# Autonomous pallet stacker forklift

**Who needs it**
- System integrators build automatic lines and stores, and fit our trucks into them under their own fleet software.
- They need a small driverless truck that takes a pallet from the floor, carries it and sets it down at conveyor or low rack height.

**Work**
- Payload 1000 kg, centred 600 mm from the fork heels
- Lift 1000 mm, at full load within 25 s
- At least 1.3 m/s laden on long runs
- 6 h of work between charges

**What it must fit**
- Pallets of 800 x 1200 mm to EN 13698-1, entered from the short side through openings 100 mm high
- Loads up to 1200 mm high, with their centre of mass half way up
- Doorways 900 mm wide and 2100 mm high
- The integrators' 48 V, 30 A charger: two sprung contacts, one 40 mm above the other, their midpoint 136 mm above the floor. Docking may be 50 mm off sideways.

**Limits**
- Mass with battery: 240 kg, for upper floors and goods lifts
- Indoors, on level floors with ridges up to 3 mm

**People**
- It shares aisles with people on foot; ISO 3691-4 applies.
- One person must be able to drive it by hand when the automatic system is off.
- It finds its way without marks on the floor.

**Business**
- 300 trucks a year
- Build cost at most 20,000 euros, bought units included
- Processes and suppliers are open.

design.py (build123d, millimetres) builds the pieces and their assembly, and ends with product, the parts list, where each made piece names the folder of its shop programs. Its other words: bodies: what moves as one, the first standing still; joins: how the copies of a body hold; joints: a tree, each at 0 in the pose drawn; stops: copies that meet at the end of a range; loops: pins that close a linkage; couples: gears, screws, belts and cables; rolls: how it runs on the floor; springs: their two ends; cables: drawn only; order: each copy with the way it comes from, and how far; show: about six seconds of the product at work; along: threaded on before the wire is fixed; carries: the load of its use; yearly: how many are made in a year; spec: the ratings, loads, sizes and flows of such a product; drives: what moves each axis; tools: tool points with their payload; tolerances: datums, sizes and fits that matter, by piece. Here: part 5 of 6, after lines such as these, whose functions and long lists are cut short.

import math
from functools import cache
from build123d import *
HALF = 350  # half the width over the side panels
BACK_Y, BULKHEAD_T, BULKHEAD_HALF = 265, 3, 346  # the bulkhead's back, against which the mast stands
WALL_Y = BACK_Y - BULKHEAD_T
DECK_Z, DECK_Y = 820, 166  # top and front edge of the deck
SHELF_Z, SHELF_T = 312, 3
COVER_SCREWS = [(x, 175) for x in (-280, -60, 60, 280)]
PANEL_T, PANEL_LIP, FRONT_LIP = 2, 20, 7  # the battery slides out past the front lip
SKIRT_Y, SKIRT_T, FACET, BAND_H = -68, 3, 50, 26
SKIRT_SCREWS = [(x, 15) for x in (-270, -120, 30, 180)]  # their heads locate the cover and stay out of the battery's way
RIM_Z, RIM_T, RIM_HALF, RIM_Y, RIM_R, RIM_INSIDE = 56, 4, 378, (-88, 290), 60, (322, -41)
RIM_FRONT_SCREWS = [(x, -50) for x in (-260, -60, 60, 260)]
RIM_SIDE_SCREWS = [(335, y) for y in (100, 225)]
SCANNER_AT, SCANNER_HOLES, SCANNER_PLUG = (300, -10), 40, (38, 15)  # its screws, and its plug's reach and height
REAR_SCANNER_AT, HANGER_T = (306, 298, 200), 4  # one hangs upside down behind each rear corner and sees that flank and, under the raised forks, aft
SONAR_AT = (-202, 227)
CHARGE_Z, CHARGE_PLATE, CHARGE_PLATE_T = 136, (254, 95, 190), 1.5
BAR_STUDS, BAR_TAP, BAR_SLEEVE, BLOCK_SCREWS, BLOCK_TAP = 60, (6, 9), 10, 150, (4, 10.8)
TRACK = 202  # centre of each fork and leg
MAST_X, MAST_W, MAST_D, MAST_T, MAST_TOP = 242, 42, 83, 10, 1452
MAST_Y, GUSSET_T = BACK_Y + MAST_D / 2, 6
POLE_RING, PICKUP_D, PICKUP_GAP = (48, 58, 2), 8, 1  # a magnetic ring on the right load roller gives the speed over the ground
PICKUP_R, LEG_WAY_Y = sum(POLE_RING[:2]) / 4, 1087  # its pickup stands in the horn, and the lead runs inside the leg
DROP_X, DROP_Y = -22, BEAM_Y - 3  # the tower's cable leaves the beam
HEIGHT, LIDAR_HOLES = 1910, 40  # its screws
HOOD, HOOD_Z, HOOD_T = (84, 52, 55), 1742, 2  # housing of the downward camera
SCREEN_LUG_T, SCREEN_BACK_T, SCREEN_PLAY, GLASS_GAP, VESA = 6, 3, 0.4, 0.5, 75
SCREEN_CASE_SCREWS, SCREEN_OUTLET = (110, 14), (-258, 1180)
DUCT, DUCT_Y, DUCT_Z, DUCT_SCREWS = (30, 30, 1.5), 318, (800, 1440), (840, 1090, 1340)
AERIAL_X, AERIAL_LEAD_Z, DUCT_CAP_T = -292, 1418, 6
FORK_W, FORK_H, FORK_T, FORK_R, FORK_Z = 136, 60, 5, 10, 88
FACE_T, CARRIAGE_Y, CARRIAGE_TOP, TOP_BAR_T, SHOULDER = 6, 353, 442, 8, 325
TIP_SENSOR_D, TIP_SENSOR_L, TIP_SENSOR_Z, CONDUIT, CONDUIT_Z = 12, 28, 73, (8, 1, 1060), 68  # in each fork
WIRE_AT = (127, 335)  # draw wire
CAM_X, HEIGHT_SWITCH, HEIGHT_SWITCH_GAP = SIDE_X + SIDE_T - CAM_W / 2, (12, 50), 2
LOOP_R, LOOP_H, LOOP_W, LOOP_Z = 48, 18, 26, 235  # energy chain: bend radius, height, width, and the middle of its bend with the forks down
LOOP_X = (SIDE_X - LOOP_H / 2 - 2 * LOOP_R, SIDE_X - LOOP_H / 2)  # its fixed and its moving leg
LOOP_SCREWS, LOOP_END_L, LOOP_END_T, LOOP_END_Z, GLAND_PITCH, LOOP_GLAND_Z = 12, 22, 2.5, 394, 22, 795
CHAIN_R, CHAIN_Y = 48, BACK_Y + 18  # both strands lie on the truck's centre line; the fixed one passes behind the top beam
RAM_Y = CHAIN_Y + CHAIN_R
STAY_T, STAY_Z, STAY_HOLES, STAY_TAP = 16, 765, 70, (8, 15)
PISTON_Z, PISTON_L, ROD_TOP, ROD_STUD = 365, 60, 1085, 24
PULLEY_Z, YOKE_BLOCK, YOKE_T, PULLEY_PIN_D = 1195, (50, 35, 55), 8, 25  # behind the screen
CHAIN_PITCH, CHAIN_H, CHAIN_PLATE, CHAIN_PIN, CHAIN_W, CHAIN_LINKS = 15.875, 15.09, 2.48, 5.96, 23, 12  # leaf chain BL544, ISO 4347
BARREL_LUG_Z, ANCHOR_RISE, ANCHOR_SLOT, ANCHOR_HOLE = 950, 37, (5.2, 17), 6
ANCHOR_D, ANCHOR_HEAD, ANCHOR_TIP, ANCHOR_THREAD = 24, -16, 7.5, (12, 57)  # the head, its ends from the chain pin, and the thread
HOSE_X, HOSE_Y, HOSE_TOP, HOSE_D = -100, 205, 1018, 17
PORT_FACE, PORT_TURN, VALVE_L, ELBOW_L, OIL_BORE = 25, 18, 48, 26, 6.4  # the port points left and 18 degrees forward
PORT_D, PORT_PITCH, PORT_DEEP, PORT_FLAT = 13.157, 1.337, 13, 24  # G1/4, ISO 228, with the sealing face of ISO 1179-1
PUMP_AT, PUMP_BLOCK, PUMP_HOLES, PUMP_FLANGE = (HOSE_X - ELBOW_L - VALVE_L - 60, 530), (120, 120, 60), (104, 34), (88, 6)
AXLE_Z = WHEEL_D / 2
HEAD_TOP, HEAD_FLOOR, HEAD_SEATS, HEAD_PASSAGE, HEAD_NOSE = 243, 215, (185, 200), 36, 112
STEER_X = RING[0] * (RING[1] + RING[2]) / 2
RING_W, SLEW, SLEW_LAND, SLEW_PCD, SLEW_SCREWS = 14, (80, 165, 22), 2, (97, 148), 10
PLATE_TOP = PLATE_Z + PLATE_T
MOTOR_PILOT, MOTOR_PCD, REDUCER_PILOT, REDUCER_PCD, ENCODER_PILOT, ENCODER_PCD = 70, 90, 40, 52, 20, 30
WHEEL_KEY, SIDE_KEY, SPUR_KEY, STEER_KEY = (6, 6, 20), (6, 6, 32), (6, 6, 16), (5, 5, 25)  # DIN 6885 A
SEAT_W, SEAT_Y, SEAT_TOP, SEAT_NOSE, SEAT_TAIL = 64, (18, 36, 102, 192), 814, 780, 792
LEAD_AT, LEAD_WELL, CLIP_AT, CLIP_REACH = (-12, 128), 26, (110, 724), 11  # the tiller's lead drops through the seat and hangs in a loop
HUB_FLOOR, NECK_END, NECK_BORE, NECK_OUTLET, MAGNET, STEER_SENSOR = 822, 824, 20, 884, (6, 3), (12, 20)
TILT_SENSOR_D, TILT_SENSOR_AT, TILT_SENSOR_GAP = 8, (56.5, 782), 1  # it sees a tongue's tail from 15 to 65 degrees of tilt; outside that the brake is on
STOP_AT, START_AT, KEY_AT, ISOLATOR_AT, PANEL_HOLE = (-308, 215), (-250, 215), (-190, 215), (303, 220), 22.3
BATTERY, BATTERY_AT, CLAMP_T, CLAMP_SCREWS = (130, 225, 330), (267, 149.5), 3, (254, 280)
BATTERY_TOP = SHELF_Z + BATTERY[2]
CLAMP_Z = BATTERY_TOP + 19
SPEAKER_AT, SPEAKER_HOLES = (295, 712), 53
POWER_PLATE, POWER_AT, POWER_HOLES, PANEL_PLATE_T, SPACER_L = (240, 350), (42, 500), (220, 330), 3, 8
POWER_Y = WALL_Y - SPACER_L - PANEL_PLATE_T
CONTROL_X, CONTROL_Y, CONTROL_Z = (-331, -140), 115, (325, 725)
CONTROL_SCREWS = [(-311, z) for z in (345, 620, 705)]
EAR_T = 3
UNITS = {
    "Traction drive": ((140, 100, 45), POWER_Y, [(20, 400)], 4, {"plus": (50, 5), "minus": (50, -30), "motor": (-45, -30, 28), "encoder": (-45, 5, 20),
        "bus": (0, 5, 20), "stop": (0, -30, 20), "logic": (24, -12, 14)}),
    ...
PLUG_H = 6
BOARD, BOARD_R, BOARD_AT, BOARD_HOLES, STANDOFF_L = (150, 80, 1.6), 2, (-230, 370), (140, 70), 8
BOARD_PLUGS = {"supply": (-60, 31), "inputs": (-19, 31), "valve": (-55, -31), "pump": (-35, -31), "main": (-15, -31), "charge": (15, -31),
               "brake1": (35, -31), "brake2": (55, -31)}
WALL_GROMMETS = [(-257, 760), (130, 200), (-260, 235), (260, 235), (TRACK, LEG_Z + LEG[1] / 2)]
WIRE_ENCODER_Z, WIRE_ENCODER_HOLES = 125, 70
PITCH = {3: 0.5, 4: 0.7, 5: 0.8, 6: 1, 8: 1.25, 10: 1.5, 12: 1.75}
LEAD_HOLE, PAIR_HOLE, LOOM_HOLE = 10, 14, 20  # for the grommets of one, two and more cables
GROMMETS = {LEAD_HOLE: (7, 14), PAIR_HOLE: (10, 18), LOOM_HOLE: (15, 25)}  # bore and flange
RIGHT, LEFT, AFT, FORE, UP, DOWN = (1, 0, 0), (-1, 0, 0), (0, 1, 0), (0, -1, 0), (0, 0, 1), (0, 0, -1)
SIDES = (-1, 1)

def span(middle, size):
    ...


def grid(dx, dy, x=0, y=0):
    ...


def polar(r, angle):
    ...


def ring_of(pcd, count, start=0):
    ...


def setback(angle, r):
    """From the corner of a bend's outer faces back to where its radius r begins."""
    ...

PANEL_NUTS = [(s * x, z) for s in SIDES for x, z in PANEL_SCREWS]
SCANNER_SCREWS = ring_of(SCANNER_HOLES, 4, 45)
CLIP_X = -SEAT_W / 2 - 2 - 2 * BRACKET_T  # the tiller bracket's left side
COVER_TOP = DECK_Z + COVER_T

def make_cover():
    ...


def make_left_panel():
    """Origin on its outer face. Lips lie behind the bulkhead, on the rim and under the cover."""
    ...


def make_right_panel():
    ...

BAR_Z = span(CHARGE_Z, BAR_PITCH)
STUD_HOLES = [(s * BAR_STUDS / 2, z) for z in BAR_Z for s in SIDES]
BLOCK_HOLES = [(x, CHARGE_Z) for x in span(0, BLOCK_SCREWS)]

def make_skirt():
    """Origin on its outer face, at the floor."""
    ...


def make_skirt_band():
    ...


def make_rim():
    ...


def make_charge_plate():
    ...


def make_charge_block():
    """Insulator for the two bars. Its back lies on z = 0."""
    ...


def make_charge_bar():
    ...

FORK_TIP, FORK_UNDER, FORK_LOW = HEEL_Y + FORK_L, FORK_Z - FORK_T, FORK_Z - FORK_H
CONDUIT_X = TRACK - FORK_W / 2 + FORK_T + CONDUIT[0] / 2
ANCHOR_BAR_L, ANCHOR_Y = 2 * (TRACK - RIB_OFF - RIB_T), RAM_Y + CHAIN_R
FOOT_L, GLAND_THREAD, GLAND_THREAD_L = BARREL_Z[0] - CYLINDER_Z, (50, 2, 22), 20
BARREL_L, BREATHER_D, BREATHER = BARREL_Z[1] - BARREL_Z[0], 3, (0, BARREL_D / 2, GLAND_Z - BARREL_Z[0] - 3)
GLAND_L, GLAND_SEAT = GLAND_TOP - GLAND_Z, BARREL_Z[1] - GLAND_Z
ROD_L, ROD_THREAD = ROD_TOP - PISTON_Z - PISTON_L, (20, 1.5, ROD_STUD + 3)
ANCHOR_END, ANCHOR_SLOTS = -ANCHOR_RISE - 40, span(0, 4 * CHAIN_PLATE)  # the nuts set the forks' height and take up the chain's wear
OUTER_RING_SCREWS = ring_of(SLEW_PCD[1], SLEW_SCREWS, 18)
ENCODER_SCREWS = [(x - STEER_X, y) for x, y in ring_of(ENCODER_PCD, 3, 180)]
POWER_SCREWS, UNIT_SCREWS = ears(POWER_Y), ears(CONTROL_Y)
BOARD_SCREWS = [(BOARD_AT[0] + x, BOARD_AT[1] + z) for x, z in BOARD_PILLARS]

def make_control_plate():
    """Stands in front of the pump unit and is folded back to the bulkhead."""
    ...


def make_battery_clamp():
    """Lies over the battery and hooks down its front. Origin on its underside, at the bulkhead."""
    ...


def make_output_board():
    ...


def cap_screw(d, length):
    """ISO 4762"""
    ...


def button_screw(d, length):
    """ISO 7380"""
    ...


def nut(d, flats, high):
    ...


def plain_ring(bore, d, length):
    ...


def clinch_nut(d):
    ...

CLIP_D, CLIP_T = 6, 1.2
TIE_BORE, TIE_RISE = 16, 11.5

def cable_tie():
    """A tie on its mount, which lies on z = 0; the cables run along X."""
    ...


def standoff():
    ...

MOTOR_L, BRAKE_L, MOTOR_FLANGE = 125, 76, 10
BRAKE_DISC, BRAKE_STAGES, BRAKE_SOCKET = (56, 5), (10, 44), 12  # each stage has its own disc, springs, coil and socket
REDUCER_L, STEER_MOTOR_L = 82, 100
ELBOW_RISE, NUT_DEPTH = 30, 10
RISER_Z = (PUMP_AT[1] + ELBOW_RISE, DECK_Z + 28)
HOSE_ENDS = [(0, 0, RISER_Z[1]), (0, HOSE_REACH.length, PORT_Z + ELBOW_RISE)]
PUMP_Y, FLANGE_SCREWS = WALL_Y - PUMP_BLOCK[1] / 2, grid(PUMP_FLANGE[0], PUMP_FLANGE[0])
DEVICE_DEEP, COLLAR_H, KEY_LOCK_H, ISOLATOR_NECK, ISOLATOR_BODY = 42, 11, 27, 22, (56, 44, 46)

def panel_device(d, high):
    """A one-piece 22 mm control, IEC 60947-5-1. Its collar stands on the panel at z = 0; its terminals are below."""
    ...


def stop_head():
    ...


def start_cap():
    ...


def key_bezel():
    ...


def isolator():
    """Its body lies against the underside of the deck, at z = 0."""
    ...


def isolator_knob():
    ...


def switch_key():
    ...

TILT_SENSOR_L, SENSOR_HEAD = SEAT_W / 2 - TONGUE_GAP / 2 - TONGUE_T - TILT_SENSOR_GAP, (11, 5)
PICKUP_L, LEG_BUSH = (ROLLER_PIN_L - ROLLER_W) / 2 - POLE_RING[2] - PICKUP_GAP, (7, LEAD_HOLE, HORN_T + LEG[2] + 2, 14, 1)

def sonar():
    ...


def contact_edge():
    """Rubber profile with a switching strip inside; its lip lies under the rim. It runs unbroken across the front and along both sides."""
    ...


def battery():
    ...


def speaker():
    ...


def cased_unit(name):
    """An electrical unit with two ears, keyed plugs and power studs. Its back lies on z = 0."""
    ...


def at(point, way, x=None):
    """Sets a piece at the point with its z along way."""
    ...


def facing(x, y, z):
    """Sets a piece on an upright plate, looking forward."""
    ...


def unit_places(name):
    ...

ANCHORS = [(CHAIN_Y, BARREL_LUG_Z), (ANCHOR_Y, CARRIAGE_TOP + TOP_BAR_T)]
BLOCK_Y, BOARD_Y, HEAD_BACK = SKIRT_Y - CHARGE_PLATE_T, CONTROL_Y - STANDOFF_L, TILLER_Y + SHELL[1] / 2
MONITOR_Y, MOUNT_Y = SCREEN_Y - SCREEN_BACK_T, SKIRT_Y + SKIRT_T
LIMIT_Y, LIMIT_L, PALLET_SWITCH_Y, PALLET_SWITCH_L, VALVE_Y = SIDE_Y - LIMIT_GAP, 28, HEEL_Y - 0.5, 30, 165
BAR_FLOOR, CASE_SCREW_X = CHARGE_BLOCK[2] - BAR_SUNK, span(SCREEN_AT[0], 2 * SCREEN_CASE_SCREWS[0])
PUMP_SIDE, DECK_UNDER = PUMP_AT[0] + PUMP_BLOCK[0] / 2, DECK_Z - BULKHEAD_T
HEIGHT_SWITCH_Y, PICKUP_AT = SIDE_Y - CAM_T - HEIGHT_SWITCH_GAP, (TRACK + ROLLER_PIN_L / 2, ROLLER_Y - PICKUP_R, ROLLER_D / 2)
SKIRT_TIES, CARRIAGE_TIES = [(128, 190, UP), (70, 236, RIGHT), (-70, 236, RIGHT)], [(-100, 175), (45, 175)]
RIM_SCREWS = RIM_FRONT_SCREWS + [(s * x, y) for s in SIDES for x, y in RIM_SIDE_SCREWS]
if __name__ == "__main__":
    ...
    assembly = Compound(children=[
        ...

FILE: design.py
        *[facing(x, POWER_Y, z) * cap_screw(5, 16) for x, z in grid(*POWER_HOLES, *POWER_AT)],  # Power plate screw
        *[place * cased_unit("Traction drive") for place in unit_places("Traction drive")],  # Traction drive
        *[place * cased_unit("Steering drive") for place in unit_places("Steering drive")],  # Steering drive
        *[place * cased_unit("Contactor") for place in unit_places("Contactor")],  # Contactor
        *[place * cased_unit("Charge contactor") for place in unit_places("Charge contactor")],  # Charge contactor
        *[place * cased_unit("Charge diode") for place in unit_places("Charge diode")],  # Charge diode
        *[place * cased_unit("Charge fuse") for place in unit_places("Charge fuse")],  # Charge fuse
        *[place * cased_unit("Precharge unit") for place in unit_places("Precharge unit")],  # Precharge unit
        *[place * cased_unit("Main fuse") for place in unit_places("Main fuse")],  # Main fuse
        *[place * cased_unit("Control fuse") for place in unit_places("Control fuse")],  # Control fuse
        *[place * cased_unit("Return bar") for place in unit_places("Return bar")],  # Return bar
        *[facing(x, POWER_Y - EAR_T, z) * cap_screw(4, 8) for x, z in POWER_SCREWS],  # Power unit screw
        Pos(0, CONTROL_Y, 0) * make_control_plate(),  # Control plate-1
        *[at((x, CONTROL_Y + PANEL_PLATE_T, z), AFT) * clinch_nut(4) for x, z in UNIT_SCREWS],  # Control clinch nut
        *[at((x, CONTROL_Y + PANEL_PLATE_T, z), AFT) * clinch_nut(3) for x, z in BOARD_SCREWS],  # Pillar clinch nut
        *[facing(x, WALL_Y - PANEL_PLATE_T, z) * clinch_nut(5) for x, z in CONTROL_SCREWS],  # Flange clinch nut
        *[at((x, BACK_Y, z), AFT) * button_screw(5, 8) for x, z in CONTROL_SCREWS],  # Control plate screw
        *[place * cased_unit("Computer") for place in unit_places("Computer")],  # Computer
        *[place * cased_unit("PLC") for place in unit_places("PLC")],  # PLC
        *[place * cased_unit("Safety relay") for place in unit_places("Safety relay")],  # Safety relay
        *[place * cased_unit("Converter") for place in unit_places("Converter")],  # Converter
        *[facing(x, CONTROL_Y - EAR_T, z) * cap_screw(4, 8) for x, z in UNIT_SCREWS],  # Control unit screw

        *[facing(x, CONTROL_Y, z) * standoff() for x, z in BOARD_SCREWS],  # Standoff
        facing(BOARD_AT[0], BOARD_Y, BOARD_AT[1]) * make_output_board(),  # Output board-1
        *[facing(x, BOARD_Y - BOARD[2], z) * cap_screw(3, 6) for x, z in BOARD_SCREWS],  # Board screw
        Pos(*BATTERY_AT, SHELF_Z) * battery(),  # Battery-1
        Pos(BATTERY_AT[0], WALL_Y, BATTERY_TOP) * make_battery_clamp(),  # Battery clamp-1
        *[facing(x, WALL_Y - CLAMP_T, CLAMP_Z) * cap_screw(5, 8) for x in CLAMP_SCREWS],  # Clamp screw
        facing(SPEAKER_AT[0], WALL_Y, SPEAKER_AT[1]) * speaker(),  # Speaker-1
        *[facing(x, WALL_Y - 2, z) * cap_screw(3, 6) for x, z in grid(SPEAKER_HOLES, SPEAKER_HOLES, *SPEAKER_AT)],  # Speaker screw
        Pos(*STOP_AT, DECK_Z) * panel_device(30, COLLAR_H),  # Stop switch-1
        Pos(*STOP_AT, DECK_Z + COLLAR_H) * stop_head(),  # Stop head-1
        Pos(*START_AT, DECK_Z) * panel_device(30, COLLAR_H),  # Start switch-1
        Pos(*START_AT, DECK_Z + COLLAR_H) * start_cap(),  # Start cap-1
        Pos(*KEY_AT, DECK_Z) * panel_device(30, KEY_LOCK_H),  # Key switch-1
        Pos(*KEY_AT, DECK_Z + KEY_LOCK_H) * key_bezel(),  # Key bezel-1
        Pos(*KEY_AT, DECK_Z + KEY_LOCK_H + 9) * switch_key(),  # Switch key-1
        *[at((*p, DECK_UNDER), DOWN) * nut(22, 26, 2.5) for p in (STOP_AT, START_AT, KEY_AT)],  # Switch nut
        Pos(*ISOLATOR_AT, DECK_UNDER) * isolator(),  # Isolator-1
        Pos(*ISOLATOR_AT, DECK_Z) * nut(22, 26, 2.5),  # Isolator nut-1
        Pos(*ISOLATOR_AT, DECK_Z + ISOLATOR_NECK) * isolator_knob(),  # Isolator knob-1

        Pos(0, SKIRT_Y, 0) * make_skirt(),  # Skirt-1
        Pos(0, SKIRT_Y, SHELF_Z) * make_skirt_band(),  # Skirt band-1
        *[at((x, y, SHELF_Z - SHELF_T - SKIRT_T), DOWN) * clinch_nut(5) for x, y in SKIRT_SCREWS],  # Upper skirt nut
        *[Pos(x, y, RIM_Z + SKIRT_T) * clinch_nut(5) for x, y in RIM_FRONT_SCREWS],  # Lower skirt nut
        *[Pos(x, y, SHELF_Z) * cap_screw(5, 8) for x, y in SKIRT_SCREWS],  # Skirt screw
        Pos(0, SKIRT_Y, 0) * make_charge_plate(),  # Charge plate-1
        facing(0, BLOCK_Y, CHARGE_Z) * make_charge_block(),  # Charge block-1
        *[facing(0, BLOCK_Y - BAR_FLOOR, z) * make_charge_bar() for z in BAR_Z],  # Charge bar
        *[facing(x, BLOCK_Y, z) * plain_ring(6.4, BAR_SLEEVE, BAR_FLOOR) for x, z in STUD_HOLES],  # Bar sleeve
        *[at((x, BLOCK_Y, z), AFT) * plain_ring(6.4, 12, 1.6) for x, z in STUD_HOLES],  # Bar washer
        *[at((x, BLOCK_Y + 1.6, z), AFT) * cap_screw(6, 12) for x, z in STUD_HOLES],  # Bar screw
        *[at((x, SKIRT_Y + SKIRT_T, z), AFT) * cap_screw(4, 14) for x, z in BLOCK_HOLES],  # Block screw
        facing(SONAR_AT[0], SKIRT_Y, SONAR_AT[1]) * sonar(),  # Sonar-1
        at((SONAR_AT[0], SKIRT_Y + SKIRT_T, SONAR_AT[1]), AFT) * nut(18, 24, 4),  # Sonar nut-1
        *[at((x, MOUNT_Y, z), AFT, way) * cable_tie() for x, z, way in SKIRT_TIES],  # Skirt tie
        Pos(-HALF, 0, 0) * make_left_panel(),  # Left panel-1
        Pos(HALF, 0, 0) * make_right_panel(),  # Right panel-1
        *[Pos(s * x, y, RIM_Z + PANEL_T) * clinch_nut(5) for s in SIDES for x, y in RIM_SIDE_SCREWS],  # Panel clinch nut
        *[at((x, BACK_Y + PANEL_T, z), AFT) * button_screw(5, 8) for x, z in PANEL_NUTS],  # Panel screw
        Pos(0, 0, RIM_Z) * make_rim(),  # Rim-1
        Pos(0, 0, RIM_Z) * contact_edge(),  # Contact edge-1
        *[at((x, y, RIM_Z - RIM_T), DOWN) * button_screw(5, 10) for x, y in RIM_SCREWS],  # Rim screw
        Pos(0, 0, 0) * make_cover(),  # Cover-1
        *[Pos(x, y, COVER_TOP) * button_screw(4, 8) for x, y in COVER_SCREWS],  # Cover screw
    ])


# ---------------------------------------------------------------- pieces

PIECES, COUNT = {}, {}
S235, S355, DC01, C45, CRMO = "mild steel S235", "structural steel S355", "steel DC01", "steel C45", "alloy steel 42CrMo4"
ALUMINIUM, ACETAL = "aluminium 6061-T6", "acetal (POM)"
BLACK, ORANGE, ZINC, DARK, RED = "#1b1b1b paint", "#f2602a paint", "zinc steel", "#161616 plastic", "#d4142c plastic"


def listed(names):
    """Reads "Shelf, 2 Leg" as one shelf and two legs."""
    for item in names.split(", "):
        number, _, rest = item.partition(" ")
        name, count = (rest, int(number)) if number.isdigit() else (item, 1)
        COUNT[name] = count
        yield name


def made(material, finish, names):
    for name in listed(names):
        PIECES[name] = {"folder": name.lower().replace(" ", "_"), "material": material, "finish": finish}


def standard(parts):
    for names, sold_as in parts.items():
        for name in listed(names):
            PIECES[name] = {"bought": sold_as}


def bought(names, sold_as, material, finish, grams, *threads):
    for name in listed(names):
        PIECES[name] = {"bought": sold_as, "material": material, "finish": finish, "grams": grams}
        if threads:
            PIECES[name]["threads"] = list(threads)


def thread(male, d, start, way, length, pitch=None):
    return {"male": male, "d": d, "pitch": pitch or PITCH[d], "from": list(start), "to": [s + w * length for s, w in zip(start, way)]}


def tapped(d, points, way, length):
    return [thread(False, d, p, way, length) for p in points]


def every(names):
    return [f"{name}-{k + 1}" for name in names.split(", ") for k in range(COUNT[name])]


made(S235, BLACK, "Bulkhead, Shelf, Left cheek, Right cheek, 2 Drive lug, Cross rail, Tiller bracket, Screen lug, 2 Scanner hanger, Skirt, Skirt band, Rim, "
     "2 Fork conduit, Beam, Nut bar, Left beam end, Right beam end, Tower foot, Tower strap, 2 Tower rib, Tower, Tower crown, Tower cap, Duct cap, "
     "Tiller hub, Tiller neck, Battery clamp, Height cam")
made(S355, BLACK, "Left upright, Right upright, 2 Leg, 4 Leg doubler, 2 Leg diaphragm, Base tube, Pedestal, Pedestal cap, 2 Mast gusset, 2 Mast stop, 4 Roller horn, "
     "2 Castor bridge, 2 Castor arm, 2 Castor knuckle, 2 Spring post, 2 Fork, 2 Fork nose, "
     "4 Fork rib, 2 Carriage side, Face plate, Top bar, Anchor bar, 4 Stub, Cylinder base, Barrel, Barrel lug, Yoke block, 2 Yoke cheek, Gland, 2 Tongue, "
     "Tiller post, Handlebar, Barrel strap")
made(DC01, BLACK, "2 Baffle, 2 Slot liner, 2 Battery guide, Left panel, Right panel, Charge plate, Trough, Camera hood, Screen case, Screen back, Duct")
made(DC01, ORANGE, "Cover")
made(DC01, ZINC, "2 Cap shim")
made(S235, ZINC, "2 Inner spacer, 4 Outer spacer, 2 Wheel washer")
made(S355, ZINC, "Drive plate")
made(C45, ZINC, "2 Roller pin, 2 Stop post")
made(C45, "chrome", "Rod")
made(C45, "blackened steel", "Pulley, Pulley pin, Pivot pin, 2 Castor pin")
made("spring steel", BLACK, "2 Castor spring")
made(C45, "steel", "Piston")
made(CRMO, "blackened steel", "2 Chain anchor")
made(CRMO, "steel", "2 Half shaft, Spur gear, Steer pinion, Ring gear")
made(ALUMINIUM, "aluminium", "Gear case, Gear head, 2 Axle cap, Magnet carrier")
made(ALUMINIUM, BLACK, "Tiller seat, Barrel stay")
made("aluminium 5052-H32", "aluminium", "Power plate, Control plate")
made("aluminium 5052-H32", BLACK, "Level plate")
made(ACETAL, DARK, "Charge block, Encoder pinion")
made("phosphor bronze", "bronze", "4 Thrust pad")
made("copper", "copper", "2 Charge bar")
made("PA6-GF30", DARK, "Front shell, Rear shell")
made("FR4", "green plastic", "Output board")
PIECES["Chain anchor"]["threads"] = [thread(True, ANCHOR_THREAD[0], (0, 0, ANCHOR_END), UP, ANCHOR_THREAD[1])]
PIECES["Gland"]["threads"] = [thread(True, GLAND_THREAD[0], (0, 0, GLAND_SEAT - 3), DOWN, GLAND_THREAD_L - 3, GLAND_THREAD[1])]
PIECES["Barrel"]["threads"] = [thread(False, GLAND_THREAD[0], (0, 0, BARREL_L), DOWN, GLAND_THREAD[2], GLAND_THREAD[1])]
PIECES["Rod"]["threads"] = [thread(True, ROD_THREAD[0], (0, 0, z), way, ROD_STUD - 3, ROD_THREAD[1]) for z, way in ((-3, DOWN), (ROD_L + 3, UP))]
PIECES["Piston"]["threads"] = [thread(False, ROD_THREAD[0], (0, 0, PISTON_L), DOWN, ROD_THREAD[2], ROD_THREAD[1])]
PIECES["Yoke block"]["threads"] = [thread(False, ROD_THREAD[0], (0, 0, 0), UP, ROD_THREAD[2], ROD_THREAD[1])]

standard({
    "6 Board screw, 4 Speaker screw, 2 Height encoder screw": "ISO4762 M3x6",
    "3 Angle encoder screw": "ISO4762 M3x14",
    "2 Camera screw, 2 Junction screw, 2 Cover peg, 22 Power unit screw, 8 Control unit screw": "ISO4762 M4x8",
    "2 Block screw": "ISO4762 M4x14",
    "4 Skirt screw, 2 Clamp screw": "ISO4762 M5x8",
    "8 Scanner screw, 8 Hanger screw, 3 Screen bolt": "ISO4762 M5x12",
    "12 Axle cap screw, 4 Reducer screw, 4 Power plate screw": "ISO4762 M5x16",
    "10 Outer ring screw": "ISO4762 M5x20",
    "10 Inner ring screw": "ISO4762 M5x25",
    "4 Bar screw": "ISO4762 M6x12",
    "4 Motor screw, 4 Seat screw, 8 Flange screw": "ISO4762 M6x16",
    "Swivel screw": "ISO4762 M6x20",
    "2 Strap screw": "ISO4762 M6x35",
    "8 Castor screw": "ISO4762 M8x12",
    "2 Stay screw": "ISO4762 M8x16",
    "2 Wheel screw, 6 Drive plate bolt, 2 Stop screw": "ISO4762 M8x20",
    "4 Case bolt": "ISO4762 M8x100",
    "2 Stop post screw": "ISO4762 M12x25",
    "3 Level screw": "ISO7380 M3x6",
    "4 Screen case screw, 4 Cover screw, 4 Monitor screw, 4 Energy chain screw, Clip screw": "ISO7380 M4x8",
    "3 Duct screw": "ISO7380 M4x35",
    "3 Control plate screw, 8 Panel screw": "ISO7380 M5x8",
    "8 Rim screw": "ISO7380 M5x10",
    "4 Tower screw": "ISO7380 M6x16",
    "4 Pump screw": "ISO7380 M8x16",
    "4 Lidar screw": "ISO10642 M3x8",
    "4 Beam screw": "ISO10642 M6x16",
    "3 Level set screw": "ISO4026 M3x4",
    "Encoder set screw, Sensor set screw": "ISO4026 M3x8",
    "Steer set screw": "ISO4026 M5x6",
    "4 Shell screw": "TAPPING 2.9x16",
    "2 Anchor nut": "ISO4032 M12",
    "2 Anchor lock nut, 2 Anchor top nut": "ISO4035 M12",
    "4 Bar washer": "ISO7089 M6",
    "6 Pillar clinch nut": "CLINCH M3",
    "6 Deck clinch nut, 4 Lip clinch nut, 22 Power clinch nut, 8 Control clinch nut": "CLINCH M4",
    "8 Wall clinch nut, 6 Back clinch nut, 4 Panel clinch nut, 3 Screen clinch nut, 3 Flange clinch nut, 4 Upper skirt nut, 4 Lower skirt nut": "CLINCH M5",
    "2 Chain pin clip": "DIN6799 5",
    "3 Ring dowel": "ISO2338 5x20",  # m6 in H7
    "2 Case dowel, 2 Head dowel": "ISO2338 6x16",  # m6 in H7
    "2 Cable gland, Neck gland": "GLAND M12",
    "4 Roller bearing outer, 4 Roller bearing inner, 2 Wheel bearing outer, 2 Wheel bearing inner": "BEARING 6204",  # sealed on both sides
})
for name in ("Screen case screw", "Cover screw", "Level screw", "Level set screw", "Monitor screw", "Duct screw", "Control plate screw", "Panel screw", "Rim screw",
             "Tower screw", "Beam screw", "Screen bolt", "Skirt screw", "Cover peg", "Swivel screw"):
    PIECES[name]["finish"] = "blackened steel"

BEARING_STEEL, LINED, PU, PA = "bearing steel 100Cr6", "mild steel strip with sintered bronze and PTFE lining", "polyurethane", "PA6-GF30"
for names, hole, panel, grams in [("5 Wall grommet, 5 Shelf grommet, Outlet grommet, Bracket grommet", LOOM_HOLE, 3, 2.2), ("2 Beam grommet", PAIR_HOLE, 4, 1.2),
                                  ("Inlet grommet", PAIR_HOLE, 1.5, 1), ("Tower grommet, Post grommet", LEAD_HOLE, 2, 0.6), ("Duct grommet", LEAD_HOLE, 1.5, 0.6)]:
    bought(names, f"rubber grommet for a {hole} mm hole, {hole} x {GROMMETS[hole][0]}, {panel} mm panel", "rubber", "black rubber", grams)
bought("2 Leg bush", "push-in nylon cable bush for a 10 mm hole, bore 7, 16 long", "PA6", DARK, 0.8)
bought("Cable clip", "nylon P-clip 6 mm, 10 wide, M4, black", "PA6", DARK, 0.7)
bought("3 Skirt tie, 2 Carriage tie, Side tie", "self-adhesive mount 20 x 20 with a cable tie 4.6 wide", "PA6", DARK, 1.8)
bought("2 Energy chain end", "energy chain 18 x 26, bend radius 48, 800 long, with two end links", PA, DARK, 10)
bought("2 Stop washer", "large washer ISO 7093 M8, 8.4 x 24 x 2", "steel", ZINC, 6.2)
bought("Tiller stop pin, Eye pin", "hardened dowel pin 6 m6 x 60, steel, ISO 8734", "hardened steel, 60 HRC", "ground steel", 13.3)
bought("Tail pin", "hardened dowel pin 6 m6 x 20, steel, ISO 8734", "hardened steel, 60 HRC", "ground steel", 4.4)
bought("4 Pad shim", "shim ring 8 x 14 x 0.5, steel, DIN 988", "steel", "steel", 0.4)
bought("Pinion nut", "self-locking shaft nut GUK M15x1", "steel", ZINC, 14, thread(False, 15, (0, 0, 0), UP, 8.3, 1))
bought("2 Roller circlip", "shaft circlip DIN 471 20 x 1.2, groove 19 x 1.3", "spring steel", "blackened steel", 1.3)
bought("4 Stub circlip, Pulley circlip", "shaft circlip DIN 471 25 x 1.2, groove 23.9 x 1.3", "spring steel", "blackened steel", 1.9)
bought("2 Wheel circlip", "bore circlip DIN 472 47 x 1.75, groove 49.5 x 1.85", "spring steel", "blackened steel", 6.1)
bought("Pivot circlip, 2 Castor circlip", "shaft circlip DIN 471 12 x 1, groove 11.5 x 1.1", "spring steel", "blackened steel", 0.5)
for names, key, grams in [("2 Wheel key", WHEEL_KEY, 5.3), ("2 Side gear key", SIDE_KEY, 8.7), ("Spur key", SPUR_KEY, 4.2), ("Steering key", STEER_KEY, 4.7)]:
    bought(names, "parallel key DIN6885 A {} x {} x {}, steel C45".format(*key), C45, "steel", grams)
bought("2 Axle bearing outer", "taper roller bearing 32006, 30 x 55 x 17", BEARING_STEEL, "ground steel", 56)
bought("2 Axle bearing inner", "taper roller bearing 32006, 30 x 55 x 17", BEARING_STEEL, "ground steel", 114)
bought("2 Pinion bearing outer", "taper roller bearing 32004, 20 x 42 x 15", BEARING_STEEL, "ground steel", 34)
bought("2 Pinion bearing inner", "taper roller bearing 32004, 20 x 42 x 15", BEARING_STEEL, "ground steel", 64)
bought("Motor seal", "rotary shaft seal 20 x 35 x 7, type A, nbr", "rubber NBR", "black rubber", 7)
bought("Pulley bush", "wrapped composite bush 25 x 28 x 30", LINED, "tin-plated steel", 28)
bought("Gland bush", "wrapped composite bush 30 x 34 x 30", LINED, "tin-plated steel", 46)
bought("2 Pivot bush, 4 Knuckle bush", "flanged composite bush 12 x 14 x 7, flange 20", LINED, "tin-plated steel", 3.4)
bought("Swivel bush", "flanged composite bush 35 x 39 x 26, flange 47", LINED, "tin-plated steel", 54)
bought("Piston seal", "hydraulic piston seal 45 x 35 x 7, polyurethane u-cup, 400 bar", "polyurethane rubber", "blue plastic", 4)
bought("Guide ring", "split piston guide ring 45 x 42 x 9.7", "PTFE", "brown plastic", 9)
bought("Wiper", "metal-cased rod wiper 30 x 38 x 5/8", "polyurethane rubber", "black rubber", 6)
for name in ["Guide ring", *[name for name in PIECES if name.endswith("grommet")]]:
    PIECES[name]["flexible"] = True
bought("2 Eye spacer", "round spacer M6 x 13.5, bore 6.4, outside 12, nylon", "PA6", DARK, 1.2)
bought("2 Pivot spacer", "round spacer M12 x 6, bore 12.2, outside 18, steel", "steel", ZINC, 6.5)
bought("4 Bar sleeve", "round spacer M6 x 3, bore 6.4, outside 10, brass", "brass", "brass", 1.2)
bought("3 Duct spacer", "round spacer M4 x 28.5, bore 4.3, outside 7, aluminium", "aluminium", "aluminium", 1.8)
bought("4 Plate spacer", "round spacer M5 x 8, bore 5.3, outside 10, aluminium", "aluminium", "aluminium", 1.2)
bought("6 Standoff", "board pillar M3 x 8, male and female, brass", "brass", "brass", 1.6,
       thread(True, 3, (0, 0, 0), DOWN, 6), thread(False, 3, (0, 0, STANDOFF_L), DOWN, 6))
bought("2 Thumb screw", "knurled thumb screw M5 x 10", "steel", "blackened steel", 19, thread(True, 5, (0, 0, 0), DOWN, 10))
for names, d, pitch, flats, high, grams in [("Limit switch nut, 4 Height switch nut, Stick nut", 12, 1, 15, 2.5, 1.8), ("2 Cable gland nut", 12, 1.5, 15, 2.8, 2),
                                            ("2 Pallet switch nut, Sonar nut", 18, 1, 24, 4, 8), ("3 Switch nut, Isolator nut", 22, 1, 26, 2.5, 4)]:
    bought(names, f"hex lock nut M{d}x{pitch}, {flats} across flats, {high} high", "brass", "nickel", grams, thread(False, d, (0, 0, 0), UP, high, pitch))

bought("2 Load roller core", "load roller 80 x 70, polyurethane on a steel core, bore 47", "steel", "steel", 610)
bought("2 Load roller tyre", "load roller 80 x 70, polyurethane on a steel core, bore 47", PU, DARK, 200)
bought("2 Drive wheel centre", "drive wheel 165 x 39.5, polyurethane on ductile iron, keyed bore 20", "ductile iron", BLACK, 1320)
bought("2 Drive tyre", "drive wheel 165 x 39.5, polyurethane on ductile iron, keyed bore 20", PU, DARK, 280)
CASTOR = "swivel castor 75 x 40, polyurethane wheel, 250 kg"
bought("2 Castor plate", CASTOR, "steel", ZINC, 400)
bought("2 Castor fork", CASTOR, "steel", ZINC, 380)
bought("2 Castor wheel", CASTOR, PU, DARK, 320)
bought("4 Mast roller inner", "track roller bearing NUTR2562, 25 x 62 x 25", BEARING_STEEL, "ground steel", 125)
bought("4 Mast roller outer", "track roller bearing NUTR2562, 25 x 62 x 25", BEARING_STEEL, "ground steel", 325)
BEVEL_SET = ("limited-slip bevel differential 150 N m, clutches preloaded to 30 N m a side, two-way ramps that lock 50 %, with keyed side gears, bore 20, "
             "and matched pinion shaft, module 2, 12 and 48 teeth, case-hardened")
bought("Differential", BEVEL_SET, "case-hardening steel 16MnCr5", "steel", 1750)
bought("Bevel pinion", BEVEL_SET, "case-hardening steel 16MnCr5", "steel", 345, thread(True, 15, (0, 0, HEAD_TOP - 1 - AXLE_Z), DOWN, 9.5, 1))
SLEWING_RING = "crossed roller bearing 80 x 165 x 22, inner ring counterbored on 97, outer ring tapped M5 on 148"
bought("Slewing ring inner", SLEWING_RING, BEARING_STEEL, "ground steel", 1200)
bought("Slewing ring outer", SLEWING_RING, BEARING_STEEL, "ground steel", 1400, *tapped(5, [(x, y, SLEW[2]) for x, y in OUTER_RING_SCREWS], DOWN, 14))
TRACTION = "servo motor 48 V 1 kW, 3.2 N m, 3000 rpm, with 24 V 8 N m spring-applied brake in two stages (5 N m 18 W and 3 N m 11 W), encoder and 17 tooth pinion shaft"
bought("Traction motor", TRACTION, "aluminium", BLACK, 1900)
bought("Traction rotor", TRACTION, "hardened steel", "steel", 1250)
bought("Traction brake", TRACTION, "steel", BLACK, 1150)
bought("Traction encoder", TRACTION, PA, DARK, 90)
STEERING = "servo gear motor 48 V 400 W, 1.27 N m, 3000 rpm, with encoder and 40:1 planetary reducer"
bought("Steering reducer", STEERING, "steel", "steel", 950, *tapped(5, [(x, y, 0) for x, y in ring_of(REDUCER_PCD, 4, 45)], UP, 10))
bought("Steering output", STEERING, "steel", "steel", 180)
bought("Steering motor", STEERING, "aluminium", BLACK, 1200)
bought("Steering motor encoder", STEERING, PA, DARK, 70)
ANGLE_ENCODER = "multi-turn absolute encoder 38 mm, 24 V, CANopen"
bought("Angle encoder", ANGLE_ENCODER, "aluminium", "aluminium", 110, *tapped(3, [(x + STEER_X, y, 0) for x, y in ENCODER_SCREWS], UP, 6))
bought("Angle encoder shaft", ANGLE_ENCODER, "stainless steel", "steel", 15)
bought("2 Chain end", "leaf chain BL544, 66.7 kN", "hardened alloy steel", "blackened steel", 290)
bought("2 Chain pin", "headed anchor pin for leaf chain BL544, hardened", "hardened alloy steel", "blackened steel", 7)
VALVE_THREADS = thread(True, PORT_D, (0, 0, 0), RIGHT, 11, PORT_PITCH), thread(False, PORT_D, (-VALVE_L, 0, 0), RIGHT, PORT_DEEP, PORT_PITCH)
bought("Burst valve", "hose burst valve G1/4 with seal, closes at 6 l/min, 350 bar", "steel", ZINC, 90, *VALVE_THREADS)
bought("Flow regulator", "pressure-compensated lowering regulator G1/4 with seal, 2.4 l/min, free return, 250 bar", "steel", ZINC, 90, *VALVE_THREADS)
NIPPLE = (16, 1.5)  # ISO 8434-1, 10 L
bought("2 Elbow", "adjustable elbow G1/4 to 10 L with seal, 315 bar", "steel", ZINC, 85, thread(True, PORT_D, (0, 0, 0), RIGHT, 11, PORT_PITCH),
       thread(True, NIPPLE[0], (-ELBOW_L, 0, ELBOW_RISE), DOWN, NUT_DEPTH, NIPPLE[1]))
bought("Riser", "hydraulic pipe 10 x 1.5 with swivel nut and union, 315 bar", "steel", "blackened steel", 175,
       thread(False, NIPPLE[0], (0, 0, RISER_Z[0]), DOWN, NUT_DEPTH, NIPPLE[1]), thread(True, NIPPLE[0], (0, 0, RISER_Z[1]), DOWN, NUT_DEPTH, NIPPLE[1]))
bought("Hose", "hydraulic hose 2SC DN6 in a guard sleeve, 400 bar, bend radius 45, swivel nuts on both ends", "rubber NBR", "black rubber", 420,
       *[thread(False, NIPPLE[0], end, DOWN, NUT_DEPTH, NIPPLE[1]) for end in HOSE_ENDS])
PUMP_BLOCK_SOLD = "hydraulic gear pump 4.8 l/min in a valve block, 160 bar, with relief, check and 24 V lowering valves"
bought("Pump block", PUMP_BLOCK_SOLD, "aluminium", "aluminium", 2300, *tapped(8, [(x, PUMP_BLOCK[1] / 2, z) for x, z in grid(*PUMP_HOLES)], FORE, 14),
       *[thread(False, 6, (x, y, s * PUMP_BLOCK[2] / 2), (0, 0, -s), 12) for s in SIDES for x, y in FLANGE_SCREWS],
       thread(False, PORT_D, (PUMP_BLOCK[0] / 2, HOSE_Y - PUMP_Y, 0), LEFT, 14, PORT_PITCH))
bought("Lowering valve", PUMP_BLOCK_SOLD, "steel", DARK, 260)
bought("Pump motor", "pump motor 48 V 800 W", "steel", BLACK, 4200)
bought("Oil tank", "power unit tank 1.3 l with breather, filled", "HDPE", "white plastic", 1200)
GAS_SPRING = "gas spring with eyes 6/15, stroke 40, length 145, 400 N"
bought("Gas spring tube", GAS_SPRING, "steel", BLACK, 45)
bought("Gas spring rod", GAS_SPRING, "steel", "blackened steel", 20)
bought("2 Grip", "rubber grip for a 20 mm bar, 134 long", "rubber", "black rubber", 30)

bought("4 Scanner", "safety laser scanner 24 V 4 W, 270 degrees, 8 m, switched field sets", PA, DARK, 330, *tapped(5, [(x, y, 0) for x, y in SCANNER_SCREWS], UP, 9))
LIDAR = "navigation lidar 24 V 8 W, 360 degrees, 50 m"
bought("Lidar base", LIDAR, "aluminium", "#d8dadc paint", 240, *tapped(3, [(x, y, 0) for x, y in grid(LIDAR_HOLES, LIDAR_HOLES)], UP, 7))
bought("Lidar display", LIDAR, "PC", DARK, 1)
bought("Lidar head", LIDAR, "PC", DARK, 90)
bought("Tower camera", "obstacle camera 24 V 3 W", "aluminium", BLACK, 150,
       *[thread(False, 5, (s * (HOOD[0] / 2 - HOOD_T), 0, 0), (-s, 0, 0), 10) for s in SIDES])
bought("Pallet camera", "3D pallet camera 24 V 5 W with two switch inputs", "aluminium", BLACK, 130)
MONITOR = "open-frame touch monitor 24 V 12 W, VESA 75"
bought("Monitor", MONITOR, "steel", BLACK, 900, *tapped(4, [(x, 0, z) for x, z in grid(VESA, VESA)], FORE, 8))
bought("Monitor glass", MONITOR, "glass", "#0b1e3c paint", 270)
bought("Aerial", "wireless network aerial, M6 stud", "ABS", DARK, 20, thread(True, 6, (0, 0, 0), UP, DUCT_CAP_T))
bought("Tiller switch", "inductive sensor M8x1, 24 V, range 2, side outlet", "brass", "nickel", 9, thread(True, TILT_SENSOR_D, (0, 0, 0), DOWN, TILT_SENSOR_L, 1))
bought("Limit switch", "inductive sensor M12x1, 24 V, range 4", "brass", "nickel", 18, thread(True, 12, (0, 0, 0), DOWN, LIMIT_L, 1))
bought("2 Height switch", "fail-safe inductive sensor M12x1, 24 V, range 4, two monitored outputs, PL d", "brass", "nickel", 32,
       thread(True, HEIGHT_SWITCH[0], (0, 0, 0), DOWN, HEIGHT_SWITCH[1], 1))
bought("Roller pickup", "magnetic speed sensor M8x1, 24 V, two channels, side outlet, sleeved lead", "brass", "nickel", 8, thread(True, PICKUP_D, (0, 0, 0), DOWN, PICKUP_L, 1))
bought("Pole ring", "magnetic encoder ring 48 x 58 x 2, 64 poles on its face", "ferrite", DARK, 6)
bought("2 Pallet switch", "diffuse photoelectric sensor M18x1, 24 V, range 50", "brass", "nickel", 35, thread(True, 18, (0, 0, 0), DOWN, PALLET_SWITCH_L, 1))
bought("2 Tip sensor", "fork-tip photoelectric sensor M12x1, 24 V, background suppression, range 400", "brass", "nickel", 24,
       thread(True, TIP_SENSOR_D, (0, 0, 0), DOWN, FORK_T - 0.5, 1))
bought("Junction box", "two-way sensor junction box M8, 24 V", PA, DARK, 35)
bought("Steering sensor", "Hall angle sensor M12x1, 24 V, two channels", "brass", "nickel", 14, thread(True, STEER_SENSOR[0], (0, 0, 0), DOWN, STEER_SENSOR[1], 1))
bought("Steering magnet", "neodymium magnet 6 x 3, magnetised across its diameter", "NdFeB", "nickel", 0.6)
bought("Sonar", "ultrasonic sensor M18x1, 24 V", PA, DARK, 25, thread(True, 18, (0, 0, 0), DOWN, 28, 1))
bought("Height encoder", "absolute draw-wire encoder 24 V, 1500 mm", "aluminium", BLACK, 380)
bought("Wire end", "draw-wire end fitting M5", "stainless steel", "steel", 6, thread(True, 5, (0, 0, 0), UP, TOP_BAR_T))
bought("Contact edge", "safety contact edge 24 V, with two curves, 1490 long", "rubber EPDM", "black rubber", 640)
bought("Belly button", "tiller reversing button 24 V", PA, DARK, 14)
bought("Thumb stick", "single-axis thumb throttle, Hall sensors, M12x1", PA, DARK, 12, thread(True, 12, (0, 0, 0), DOWN, 10, 1))
bought("Keypad", "self-adhesive keypad 24 V: raise, lower, horn", "PC", DARK, 6)
DEVICE_THREAD = thread(True, 22, (0, 0, 0), DOWN, 14, 1)
STOP_BUTTON, START_BUTTON, KEY_SWITCH = "one-piece emergency stop button 22 mm, twist release, 2 NC", "one-piece start button 22 mm, 1 NO", "one-piece key switch 22 mm, off, automatic and manual, 60 V 6 A"
bought("Stop switch", STOP_BUTTON, PA, DARK, 30, DEVICE_THREAD)
bought("Stop head", STOP_BUTTON, PA, RED, 20)
bought("Start switch", START_BUTTON, PA, DARK, 25, DEVICE_THREAD)
bought("Start cap", START_BUTTON, "stainless steel", "chrome", 10)
bought("Key switch", KEY_SWITCH, PA, DARK, 45, DEVICE_THREAD)
bought("Key bezel", KEY_SWITCH, "zinc", "chrome", 15)
bought("Switch key", KEY_SWITCH, "brass", DARK, 6)
bought("Isolator", "emergency battery disconnect switch 48 V 125 A", PA, DARK, 380, thread(True, 22, (0, 0, 0), UP, 10, 1),
       thread(True, 8, (0, 0, ISOLATOR_NECK + BULKHEAD_T), UP, 16))
bought("Isolator knob", "red mushroom knob 64 mm, M8", PA, RED, 45, thread(False, 8, (0, 0, 0), UP, 18))
bought("Battery", "lithium iron phosphate battery 48 V 40 Ah, 150 A peak, with protection board and thermistors", "steel", "#2a4f8f paint", 20000)
bought("Speaker", "voice alarm loudspeaker 8 ohm 5 W", "steel", BLACK, 130)
bought("Traction drive", "servo drive 48 V, 30 A rated, 90 A peak, CANopen, safe torque off, 24 V 5 W logic supply", "aluminium", "aluminium", 750)
bought("Steering drive", "servo drive 48 V, 12 A rated, 36 A peak, CANopen, safe torque off, 24 V 5 W logic supply", "aluminium", "aluminium", 380)
bought("2 Contactor", "contactor 48 V 100 A with mirror contact, coil 24 V 7 W", PA, DARK, 330)
bought("Charge contactor", "contactor 48 V 60 A with blow-out magnets and mirror contact, coil 24 V 7 W", PA, DARK, 330)
bought("Charge diode", "ideal-diode module 80 V 60 A", "aluminium", BLACK, 70)
bought("Charge fuse", "fuse 58 V 40 A in a holder", PA, DARK, 45)
bought("Precharge unit", "precharge resistor 100 ohm 25 W with a diode, in a case", "aluminium", "aluminium", 35)
bought("Main fuse", "slow fuse 58 V 60 A in a holder", PA, DARK, 70)
bought("Control fuse", "fuse 58 V 7.5 A in a holder", PA, DARK, 25)
bought("Return bar", "insulated terminal bar 150 A, three studs", PA, DARK, 80)
bought("Computer", "fanless industrial computer 24 V 25 W", "aluminium", "grey paint", 900)
bought("PLC", "forklift PLC 24 V 5 W, CANopen", "PC-ABS", "grey plastic", 400)
bought("Safety relay", "programmable safety relay 24 V 5 W with speed monitoring, field switching and delayed outputs", "PA6", "yellow plastic", 380)
bought("Converter", "fused DC converter 48 V to 24 V 200 W", "aluminium", "aluminium", 380)


# ---------------------------------------------------------------- harness

def lead(d, colour, *points):
    """A cable along straight runs with rounded corners. A point that is not on the frame names its body."""
    bodies, places = [p[3] if len(p) > 3 else "frame" for p in points], [Vector(p[:3]) for p in points]
    ways = [(b - a).normalized() for a, b in zip(places, places[1:])]
    stations = [(bodies[0], places[0], ways[0])]
    for body, corner, before, after in zip(bodies[1:], places[1:], ways, ways[1:]):
        back = setback(before.get_angle(after), 3.3 * d)
        stations += [(body, corner - before * back, before), (body, corner + after * back, after)]
    stations.append((bodies[-1], places[-1], ways[-1]))
    return {"d": d, "finish": f"{colour} plastic", "through": [[body, [round(v, 2) for v in p], [round(v, 4) for v in way]] for body, p, way in stations]}


def plug(unit, terminal, copy=0):
    if unit == "Output board":
        x, z = BOARD_PLUGS[terminal]
        return BOARD_AT[0] + x, BOARD_Y - BOARD[2], BOARD_AT[1] + z
    size, y, places, fins, terminals = UNITS[unit]
    return places[copy][0] + terminals[terminal][0], y - size[2] - PLUG_H, places[copy][1] + terminals[terminal][1]


def into(lane, *terminal):
    """The last two points of a lead that runs in the plane y = lane and turns into a terminal."""
    x, y, z = plug(*terminal)
    return (x, lane, z), (x, y, z)


def out_of(lane, *terminal):
    return into(lane, *terminal)[::-1]


def patch(d, colour, lane, start, end):
    return lead(d, colour, *out_of(lane, *start), *into(lane, *end))


def across(d, colour, x, lanes, start, end):
    """From the power plate to the control plate, passing between the pump unit and the motors at x."""
    a, b = out_of(lanes[0], *start), into(lanes[1], *end)
    return lead(d, colour, *a, (x, lanes[0], a[1][2]), (x, lanes[1], b[0][2]), *b)


def from_deck(d, place, dx, lane, end):
    """From a control on the deck, over the pump motor and the control plate."""
    x, y = place[0] + dx, place[1]
    return lead(d, "grey", (x, y, DECK_Z - DEVICE_DEEP), (x, y, 750), (x, 130, 750), (x, lane, 735), *into(lane, *end))


PUMP, MAIN = range(2)
PACK = [(BATTERY_AT[0] - 47, y, BATTERY_TOP + 14) for y in (150, 115, 80)]  # plus, minus, data

ISOLATOR_STUDS = [(x, ISOLATOR_AT[1] - 12, DECK_UNDER - ISOLATOR_BODY[2] - PLUG_H) for x in span(ISOLATOR_AT[0], ISOLATOR_BODY[0] / 2)]
PUMP_STUDS = [(x, PUMP_Y - 25, PUMP_AT[1] + PUMP_BLOCK[2] / 2 + 174) for x in span(PUMP_AT[0], 40)]
BRAKE_Z, STEER_MOTOR_Z = PLATE_TOP + MOTOR_L, PLATE_TOP + REDUCER_L
BRAKE_PLUG_Z = [BRAKE_Z + z + BRAKE_SOCKET for z in BRAKE_STAGES]
LANE_Y, DUCT_X = DUCT_Y - 7.5, -MAST_X - DUCT[0] / 2
TILT_OUTLET, CLIPPED = (-SEAT_W / 2 - SENSOR_HEAD[1] / 2, TILT_SENSOR_AT[0]), (CLIP_X - CLIP_T - CLIP_D / 2, CLIP_AT[0])
TIE_Y = MOUNT_Y + TIE_RISE
up_to = lambda p, z: (p[0], p[1], z)
on_body = lambda body, *points: [(*p, body) for p in points]


def in_loop(y):
    """The stations of the energy chain, from its fixed to its moving end. Its bend rises at half the forks' speed, which is the ram's."""
    middle = sum(LOOP_X) / 2
    bend = [["ram", [round(middle - polar(LOOP_R, a)[0], 2), y, round(LOOP_Z - polar(LOOP_R, a)[1], 2)], [round(v, 4) for v in (polar(1, a)[1], 0, -polar(1, a)[0])]]
            for a in range(0, 181, 45)]
    return [["frame", [LOOP_X[0], y, STAY_Z - LOOP_END_L], DOWN], *bend, ["carriage", [LOOP_X[1], y, LOOP_END_Z - LOOP_END_L], UP]]


def to_carriage(d, colour, y, fixed, moving):
    """A lead that lies at y in the energy chain, with its points before and after it."""
    before = lead(d, colour, *fixed, (LOOP_X[0], y, STAY_Z))
    after = lead(d, colour, *on_body("carriage", (LOOP_X[1], y, LOOP_END_Z), *moving))
    return {**before, "through": before["through"] + in_loop(y) + after["through"]}


def in_fork(side, *after):
    """From a tip sensor along its conduit and up behind the face plate."""
    x, y = side * CONDUIT_X, FORK_TIP - FORK_T - TIP_SENSOR_L
    return lead(4, "yellow", *on_body("carriage", (side * TRACK, y, TIP_SENSOR_Z), (side * TRACK, y - 22, TIP_SENSOR_Z), (x, y - 22, CONDUIT_Z), (x, 395, CONDUIT_Z), *after))


def down_duct(x, y, z, terminal, lane):
    """From the height z in the duct to the computer or the PLC; x and y set the lead's place in the bundle."""
    gx, gz = WALL_GROMMETS[0]
    return (gx + x, y, z), (gx + x, y, gz + (y - DUCT_Y) / 5), (gx + x, 130, gz + (y - DUCT_Y) / 5), (gx + x, lane, 745), *into(lane, *terminal)


def from_rear_scanner(side, *after):
    """From its plug through the bulkhead, and inward through the cheek's window."""
    (x, y, z), (reach, drop), (gx, gz) = REAR_SCANNER_AT, SCANNER_PLUG, WALL_GROMMETS[3]
    run = [(x - reach, y, z - drop), (x - 55, y, z - drop), (x - 55, y, gz), (gx + 6, 220, gz)]
    return lead(5, "yellow", *[(side * u, v, w) for u, v, w in run], *after)


def from_height_switch(z, *after):
    y = HEIGHT_SWITCH_Y - HEIGHT_SWITCH[1]
    return lead(4, "yellow", (CAM_X, y, z), (CAM_X, y - 18, z), *after)


def from_pickup(*after):
    """Forward along the horn, into the right leg, and out of its root through the bulkhead."""
    (x, y, z), (gx, gz) = PICKUP_AT, WALL_GROMMETS[4]
    return lead(3, "yellow", (x + SENSOR_HEAD[1] / 2, y - SENSOR_HEAD[0] / 2, z), (x + 8, LEG_WAY_Y, gz), (gx, LEG_WAY_Y, gz), (gx, 243, gz), *after)


def through_screen(x, terminal, lane):
    """From the beam down behind the monitor, out at the back of its housing and into the duct."""
    ox, oz = SCREEN_OUTLET
    drop = DROP_X + 1.5 - x
    return ((drop, DROP_Y, 1412), (drop, DROP_Y, 1380), (drop, DROP_Y, oz), (ox + 1 + x, DROP_Y, oz),
            *down_duct(x, LANE_Y, oz, terminal, lane))


# 48 V rail: battery, 60 A slow fuse, isolator and main contactor; 16 mm2 leads, 10 mm2 in the branches. It feeds the traction drive (75 A peak),
#   the steering drive (30 A peak) and, by the pump contactor, the pump motor (35 A). The key switch fills the drives' capacitors through the precharge unit in 1 s.
# Charging (30 A): copper bars, charge contactor, diode, 40 A fuse, main fuse, battery; it lands on the battery's side of the isolator. The output board works that
#   contactor, so the PLC, the safety relay, the key, the stop button and the isolator each open it. The PLC closes it once it reads the charger's voltage on the bars,
#   and opens it when the pack reports full, hot or cold, and before the truck undocks; meanwhile the relay feeds the board with the drives' torque off.
#   A flat pack is slid out and charged on the bench.
# 24 V rail: converter behind a 7.5 A fuse and the key switch, 8 A, of which 6.6 A are drawn at most. It feeds the computer, the PLC, the safety relay, the output board,
#   and the logic of both drives, which therefore keep their encoders and the bus alive while the main contactor is open.
# Traction and steering motors and their encoders: one power and one encoder lead each, from their drives. The drives take CAN from the PLC.
# Output board: takes six signals from the PLC and switches both stages of the brake, the lowering valve and the coils of the pump, main and charge contactors.
#   A 48 V clamp lets a coil drop out in 15 ms; capacitors hold the brake's second stage off for 0.3 to 0.4 s, in which an empty truck has all but stopped.
# Safety relay inputs: stop and start buttons, key switch (automatic or manual), tiller switch, four scanners, contact edge, both tip sensors, both height switches,
#   traction encoder, roller pickup, angle encoder, and the three contactors' mirror contacts: all must have opened before it starts again, and the drives get no torque
#   while the charge contactor is closed. It picks the scanners' fields by height, speed, steering angle and direction, and watches these limits:
#     height switches   lift         cover first       forks first
#     lower only        under 220    0.3 m/s, 0.05 g   0.3 m/s, 0.05 g; a lowered pallet shades the fields aft, so only these are muted, and the tip sensors guard
#     both              220 to 280   1.5 m/s, 0.1 g    0.8 m/s, 0.05 g
#     upper or none     over 280     0.3 m/s, 0.04 g   0.3 m/s, 0.04 g
#   The g is the ramp that slows the truck; it speeds up on the forks-first ramp, and in a bend it is held to 0.05 g sideways. Laden, the ramps ask a friction of 0.32 at most.
#   For the last stretch to the charger it allows 0.1 m/s with a field that leaves the bars free.
#   With the key at manual and the tiller pulled down it mutes the fields and allows walking speed, within the same limits.
# Protective stops: the traction drive slows on the ramp first. At rest, or as soon as the encoder or the unbraked load roller leaves that ramp, the relay takes the torque off
#   both drives by their stop plugs and cuts the output board: the brake shuts (1640 N, 0.13 g laden), the valve shuts and the contactors open.
#   After a scanner's field clears, the truck goes on by itself.
# PLC inputs: angle encoder, height encoder, limit switch, tiller head with the steering sensor, sonar, battery data, voltage of the bars.
# Computer: lidar and tower camera (tower lead), monitor, aerial, pallet camera with the pallet switches (carriage lead), speaker.
CABLES = [
    {"d": CHAIN_H, "finish": "blackened steel", "through": [
        ["frame", [0, CHAIN_Y, ANCHORS[0][1] + ANCHOR_RISE + CHAIN_LINKS * CHAIN_PITCH], UP],
        *[["ram", [0, RAM_Y - polar(CHAIN_R, a)[0], PULLEY_Z + polar(CHAIN_R, a)[1]], [0, *polar(1, 90 - a)]] for a in range(0, 181, 45)],
        ["carriage", [0, ANCHOR_Y, ANCHORS[1][1] + ANCHOR_RISE + CHAIN_LINKS * CHAIN_PITCH], DOWN]]},
    {"d": LOOP_H - 2, "finish": DARK, "through": in_loop(MAST_Y)},
    {"d": 1, "finish": "steel", "through": [["frame", [*WIRE_AT, WIRE_ENCODER_Z + 42], UP], ["carriage", [*WIRE_AT, CARRIAGE_TOP - 12], UP]]},
    lead(7, "red", PACK[0], up_to(PACK[0], 690), (170, 150, 690), (170, 150, 520), *into(165, "Main fuse", "in")),
    lead(7, "red", *out_of(160, "Main fuse", "out"), (150, 165, 725), up_to(ISOLATOR_STUDS[0], 725), ISOLATOR_STUDS[0]),
    lead(7, "red", ISOLATOR_STUDS[1], up_to(ISOLATOR_STUDS[1], 705), (70, 160, 705), *into(160, "Contactor", "left", MAIN)),
    patch(7, "red", 165, ("Contactor", "right", MAIN), ("Traction drive", "plus")),
    patch(6, "red", 174, ("Contactor", "right", MAIN), ("Steering drive", "plus")),
    patch(6, "red", 171, ("Contactor", "right", MAIN), ("Contactor", "right", PUMP)),
    lead(6, "red", *out_of(170, "Contactor", "left", PUMP), (-140, 177, 765), up_to(PUMP_STUDS[1], 765), PUMP_STUDS[1]),
    lead(6, "black", PUMP_STUDS[0], up_to(PUMP_STUDS[0], 780), (-125, 155, 780), (-105, 150, 580), *into(150, "Return bar", "high")),
    lead(7, "black", PACK[1], up_to(PACK[1], 700), (165, 115, 700), (165, 140, 440), *into(170, "Return bar", "middle")),
    patch(7, "black", 174, ("Return bar", "low"), ("Traction drive", "minus")),
    patch(6, "black", 184, ("Return bar", "high"), ("Steering drive", "minus")),
    lead(6, "red", (BAR_STUDS / 2, BLOCK_Y + 10.5, BAR_Z[1]), (124.5, TIE_Y, BAR_Z[1]), (124.5, TIE_Y, 247), (186.2, -41, 247), (186.2, 55, 247),
         (186.2, 55, 360), (183, 135, 400), (183, 165, 580), *into(165, "Charge contactor", "left")),
    lead(6, "black", (BAR_STUDS / 2, BLOCK_Y + 10.5, BAR_Z[0]), (131.5, TIE_Y, BAR_Z[0]), (131.5, TIE_Y, 225), (179.8, -41, 225), (179.8, 55, 225),
         (179.8, 55, 345), (179.8, 150, 345), *into(185, "Return bar", "low")),
    patch(6, "red", 174, ("Charge contactor", "right"), ("Charge diode", "in")),
    patch(6, "red", 180, ("Charge diode", "out"), ("Charge fuse", "in")),
    patch(6, "red", 143, ("Charge fuse", "out"), ("Main fuse", "out")),
    across(3, "red", -76, (154, 54), ("Charge contactor", "left"), ("PLC", "charge")),
    lead(3, "red", *out_of(186, "Precharge unit", "in"), (-146, 186, 752), (KEY_AT[0], KEY_AT[1] - 5, 752), (KEY_AT[0], KEY_AT[1] - 5, DECK_Z - DEVICE_DEEP)),
    patch(3, "red", 181, ("Precharge unit", "out"), ("Contactor", "right", MAIN)),
    patch(6, "red", 168, ("Contactor", "left", MAIN), ("Control fuse", "in")),
    lead(3, "red", *out_of(182, "Control fuse", "out"), (-150, 190, 745), (KEY_AT[0] + 4, KEY_AT[1], 745), (KEY_AT[0] + 4, KEY_AT[1], DECK_Z - DEVICE_DEEP)),
    lead(3, "red", (KEY_AT[0] - 4, KEY_AT[1], DECK_Z - DEVICE_DEEP), (KEY_AT[0] - 4, KEY_AT[1], 750), (-130, 130, 750), (-130, 55, 437), *into(55, "Converter", "in")),
    across(3, "black", -80, (190, 58), ("Return bar", "middle"), ("Converter", "in")),
    patch(4, "grey", 40, ("Converter", "out"), ("Computer", "supply")),
    patch(4, "grey", 44, ("Converter", "out"), ("PLC", "supply")),
    patch(4, "grey", 32, ("Converter", "out"), ("Safety relay", "supply")),
    across(4, "grey", -61, (150, 19), ("Traction drive", "logic"), ("Converter", "out")),
    across(4, "grey", -100, (170, 50), ("Steering drive", "logic"), ("Converter", "out")),
    patch(4, "grey", 10, ("Safety relay", "supply"), ("Output board", "supply")),
    patch(4, "grey", 33, ("Safety relay", "plc"), ("PLC", "relay")),
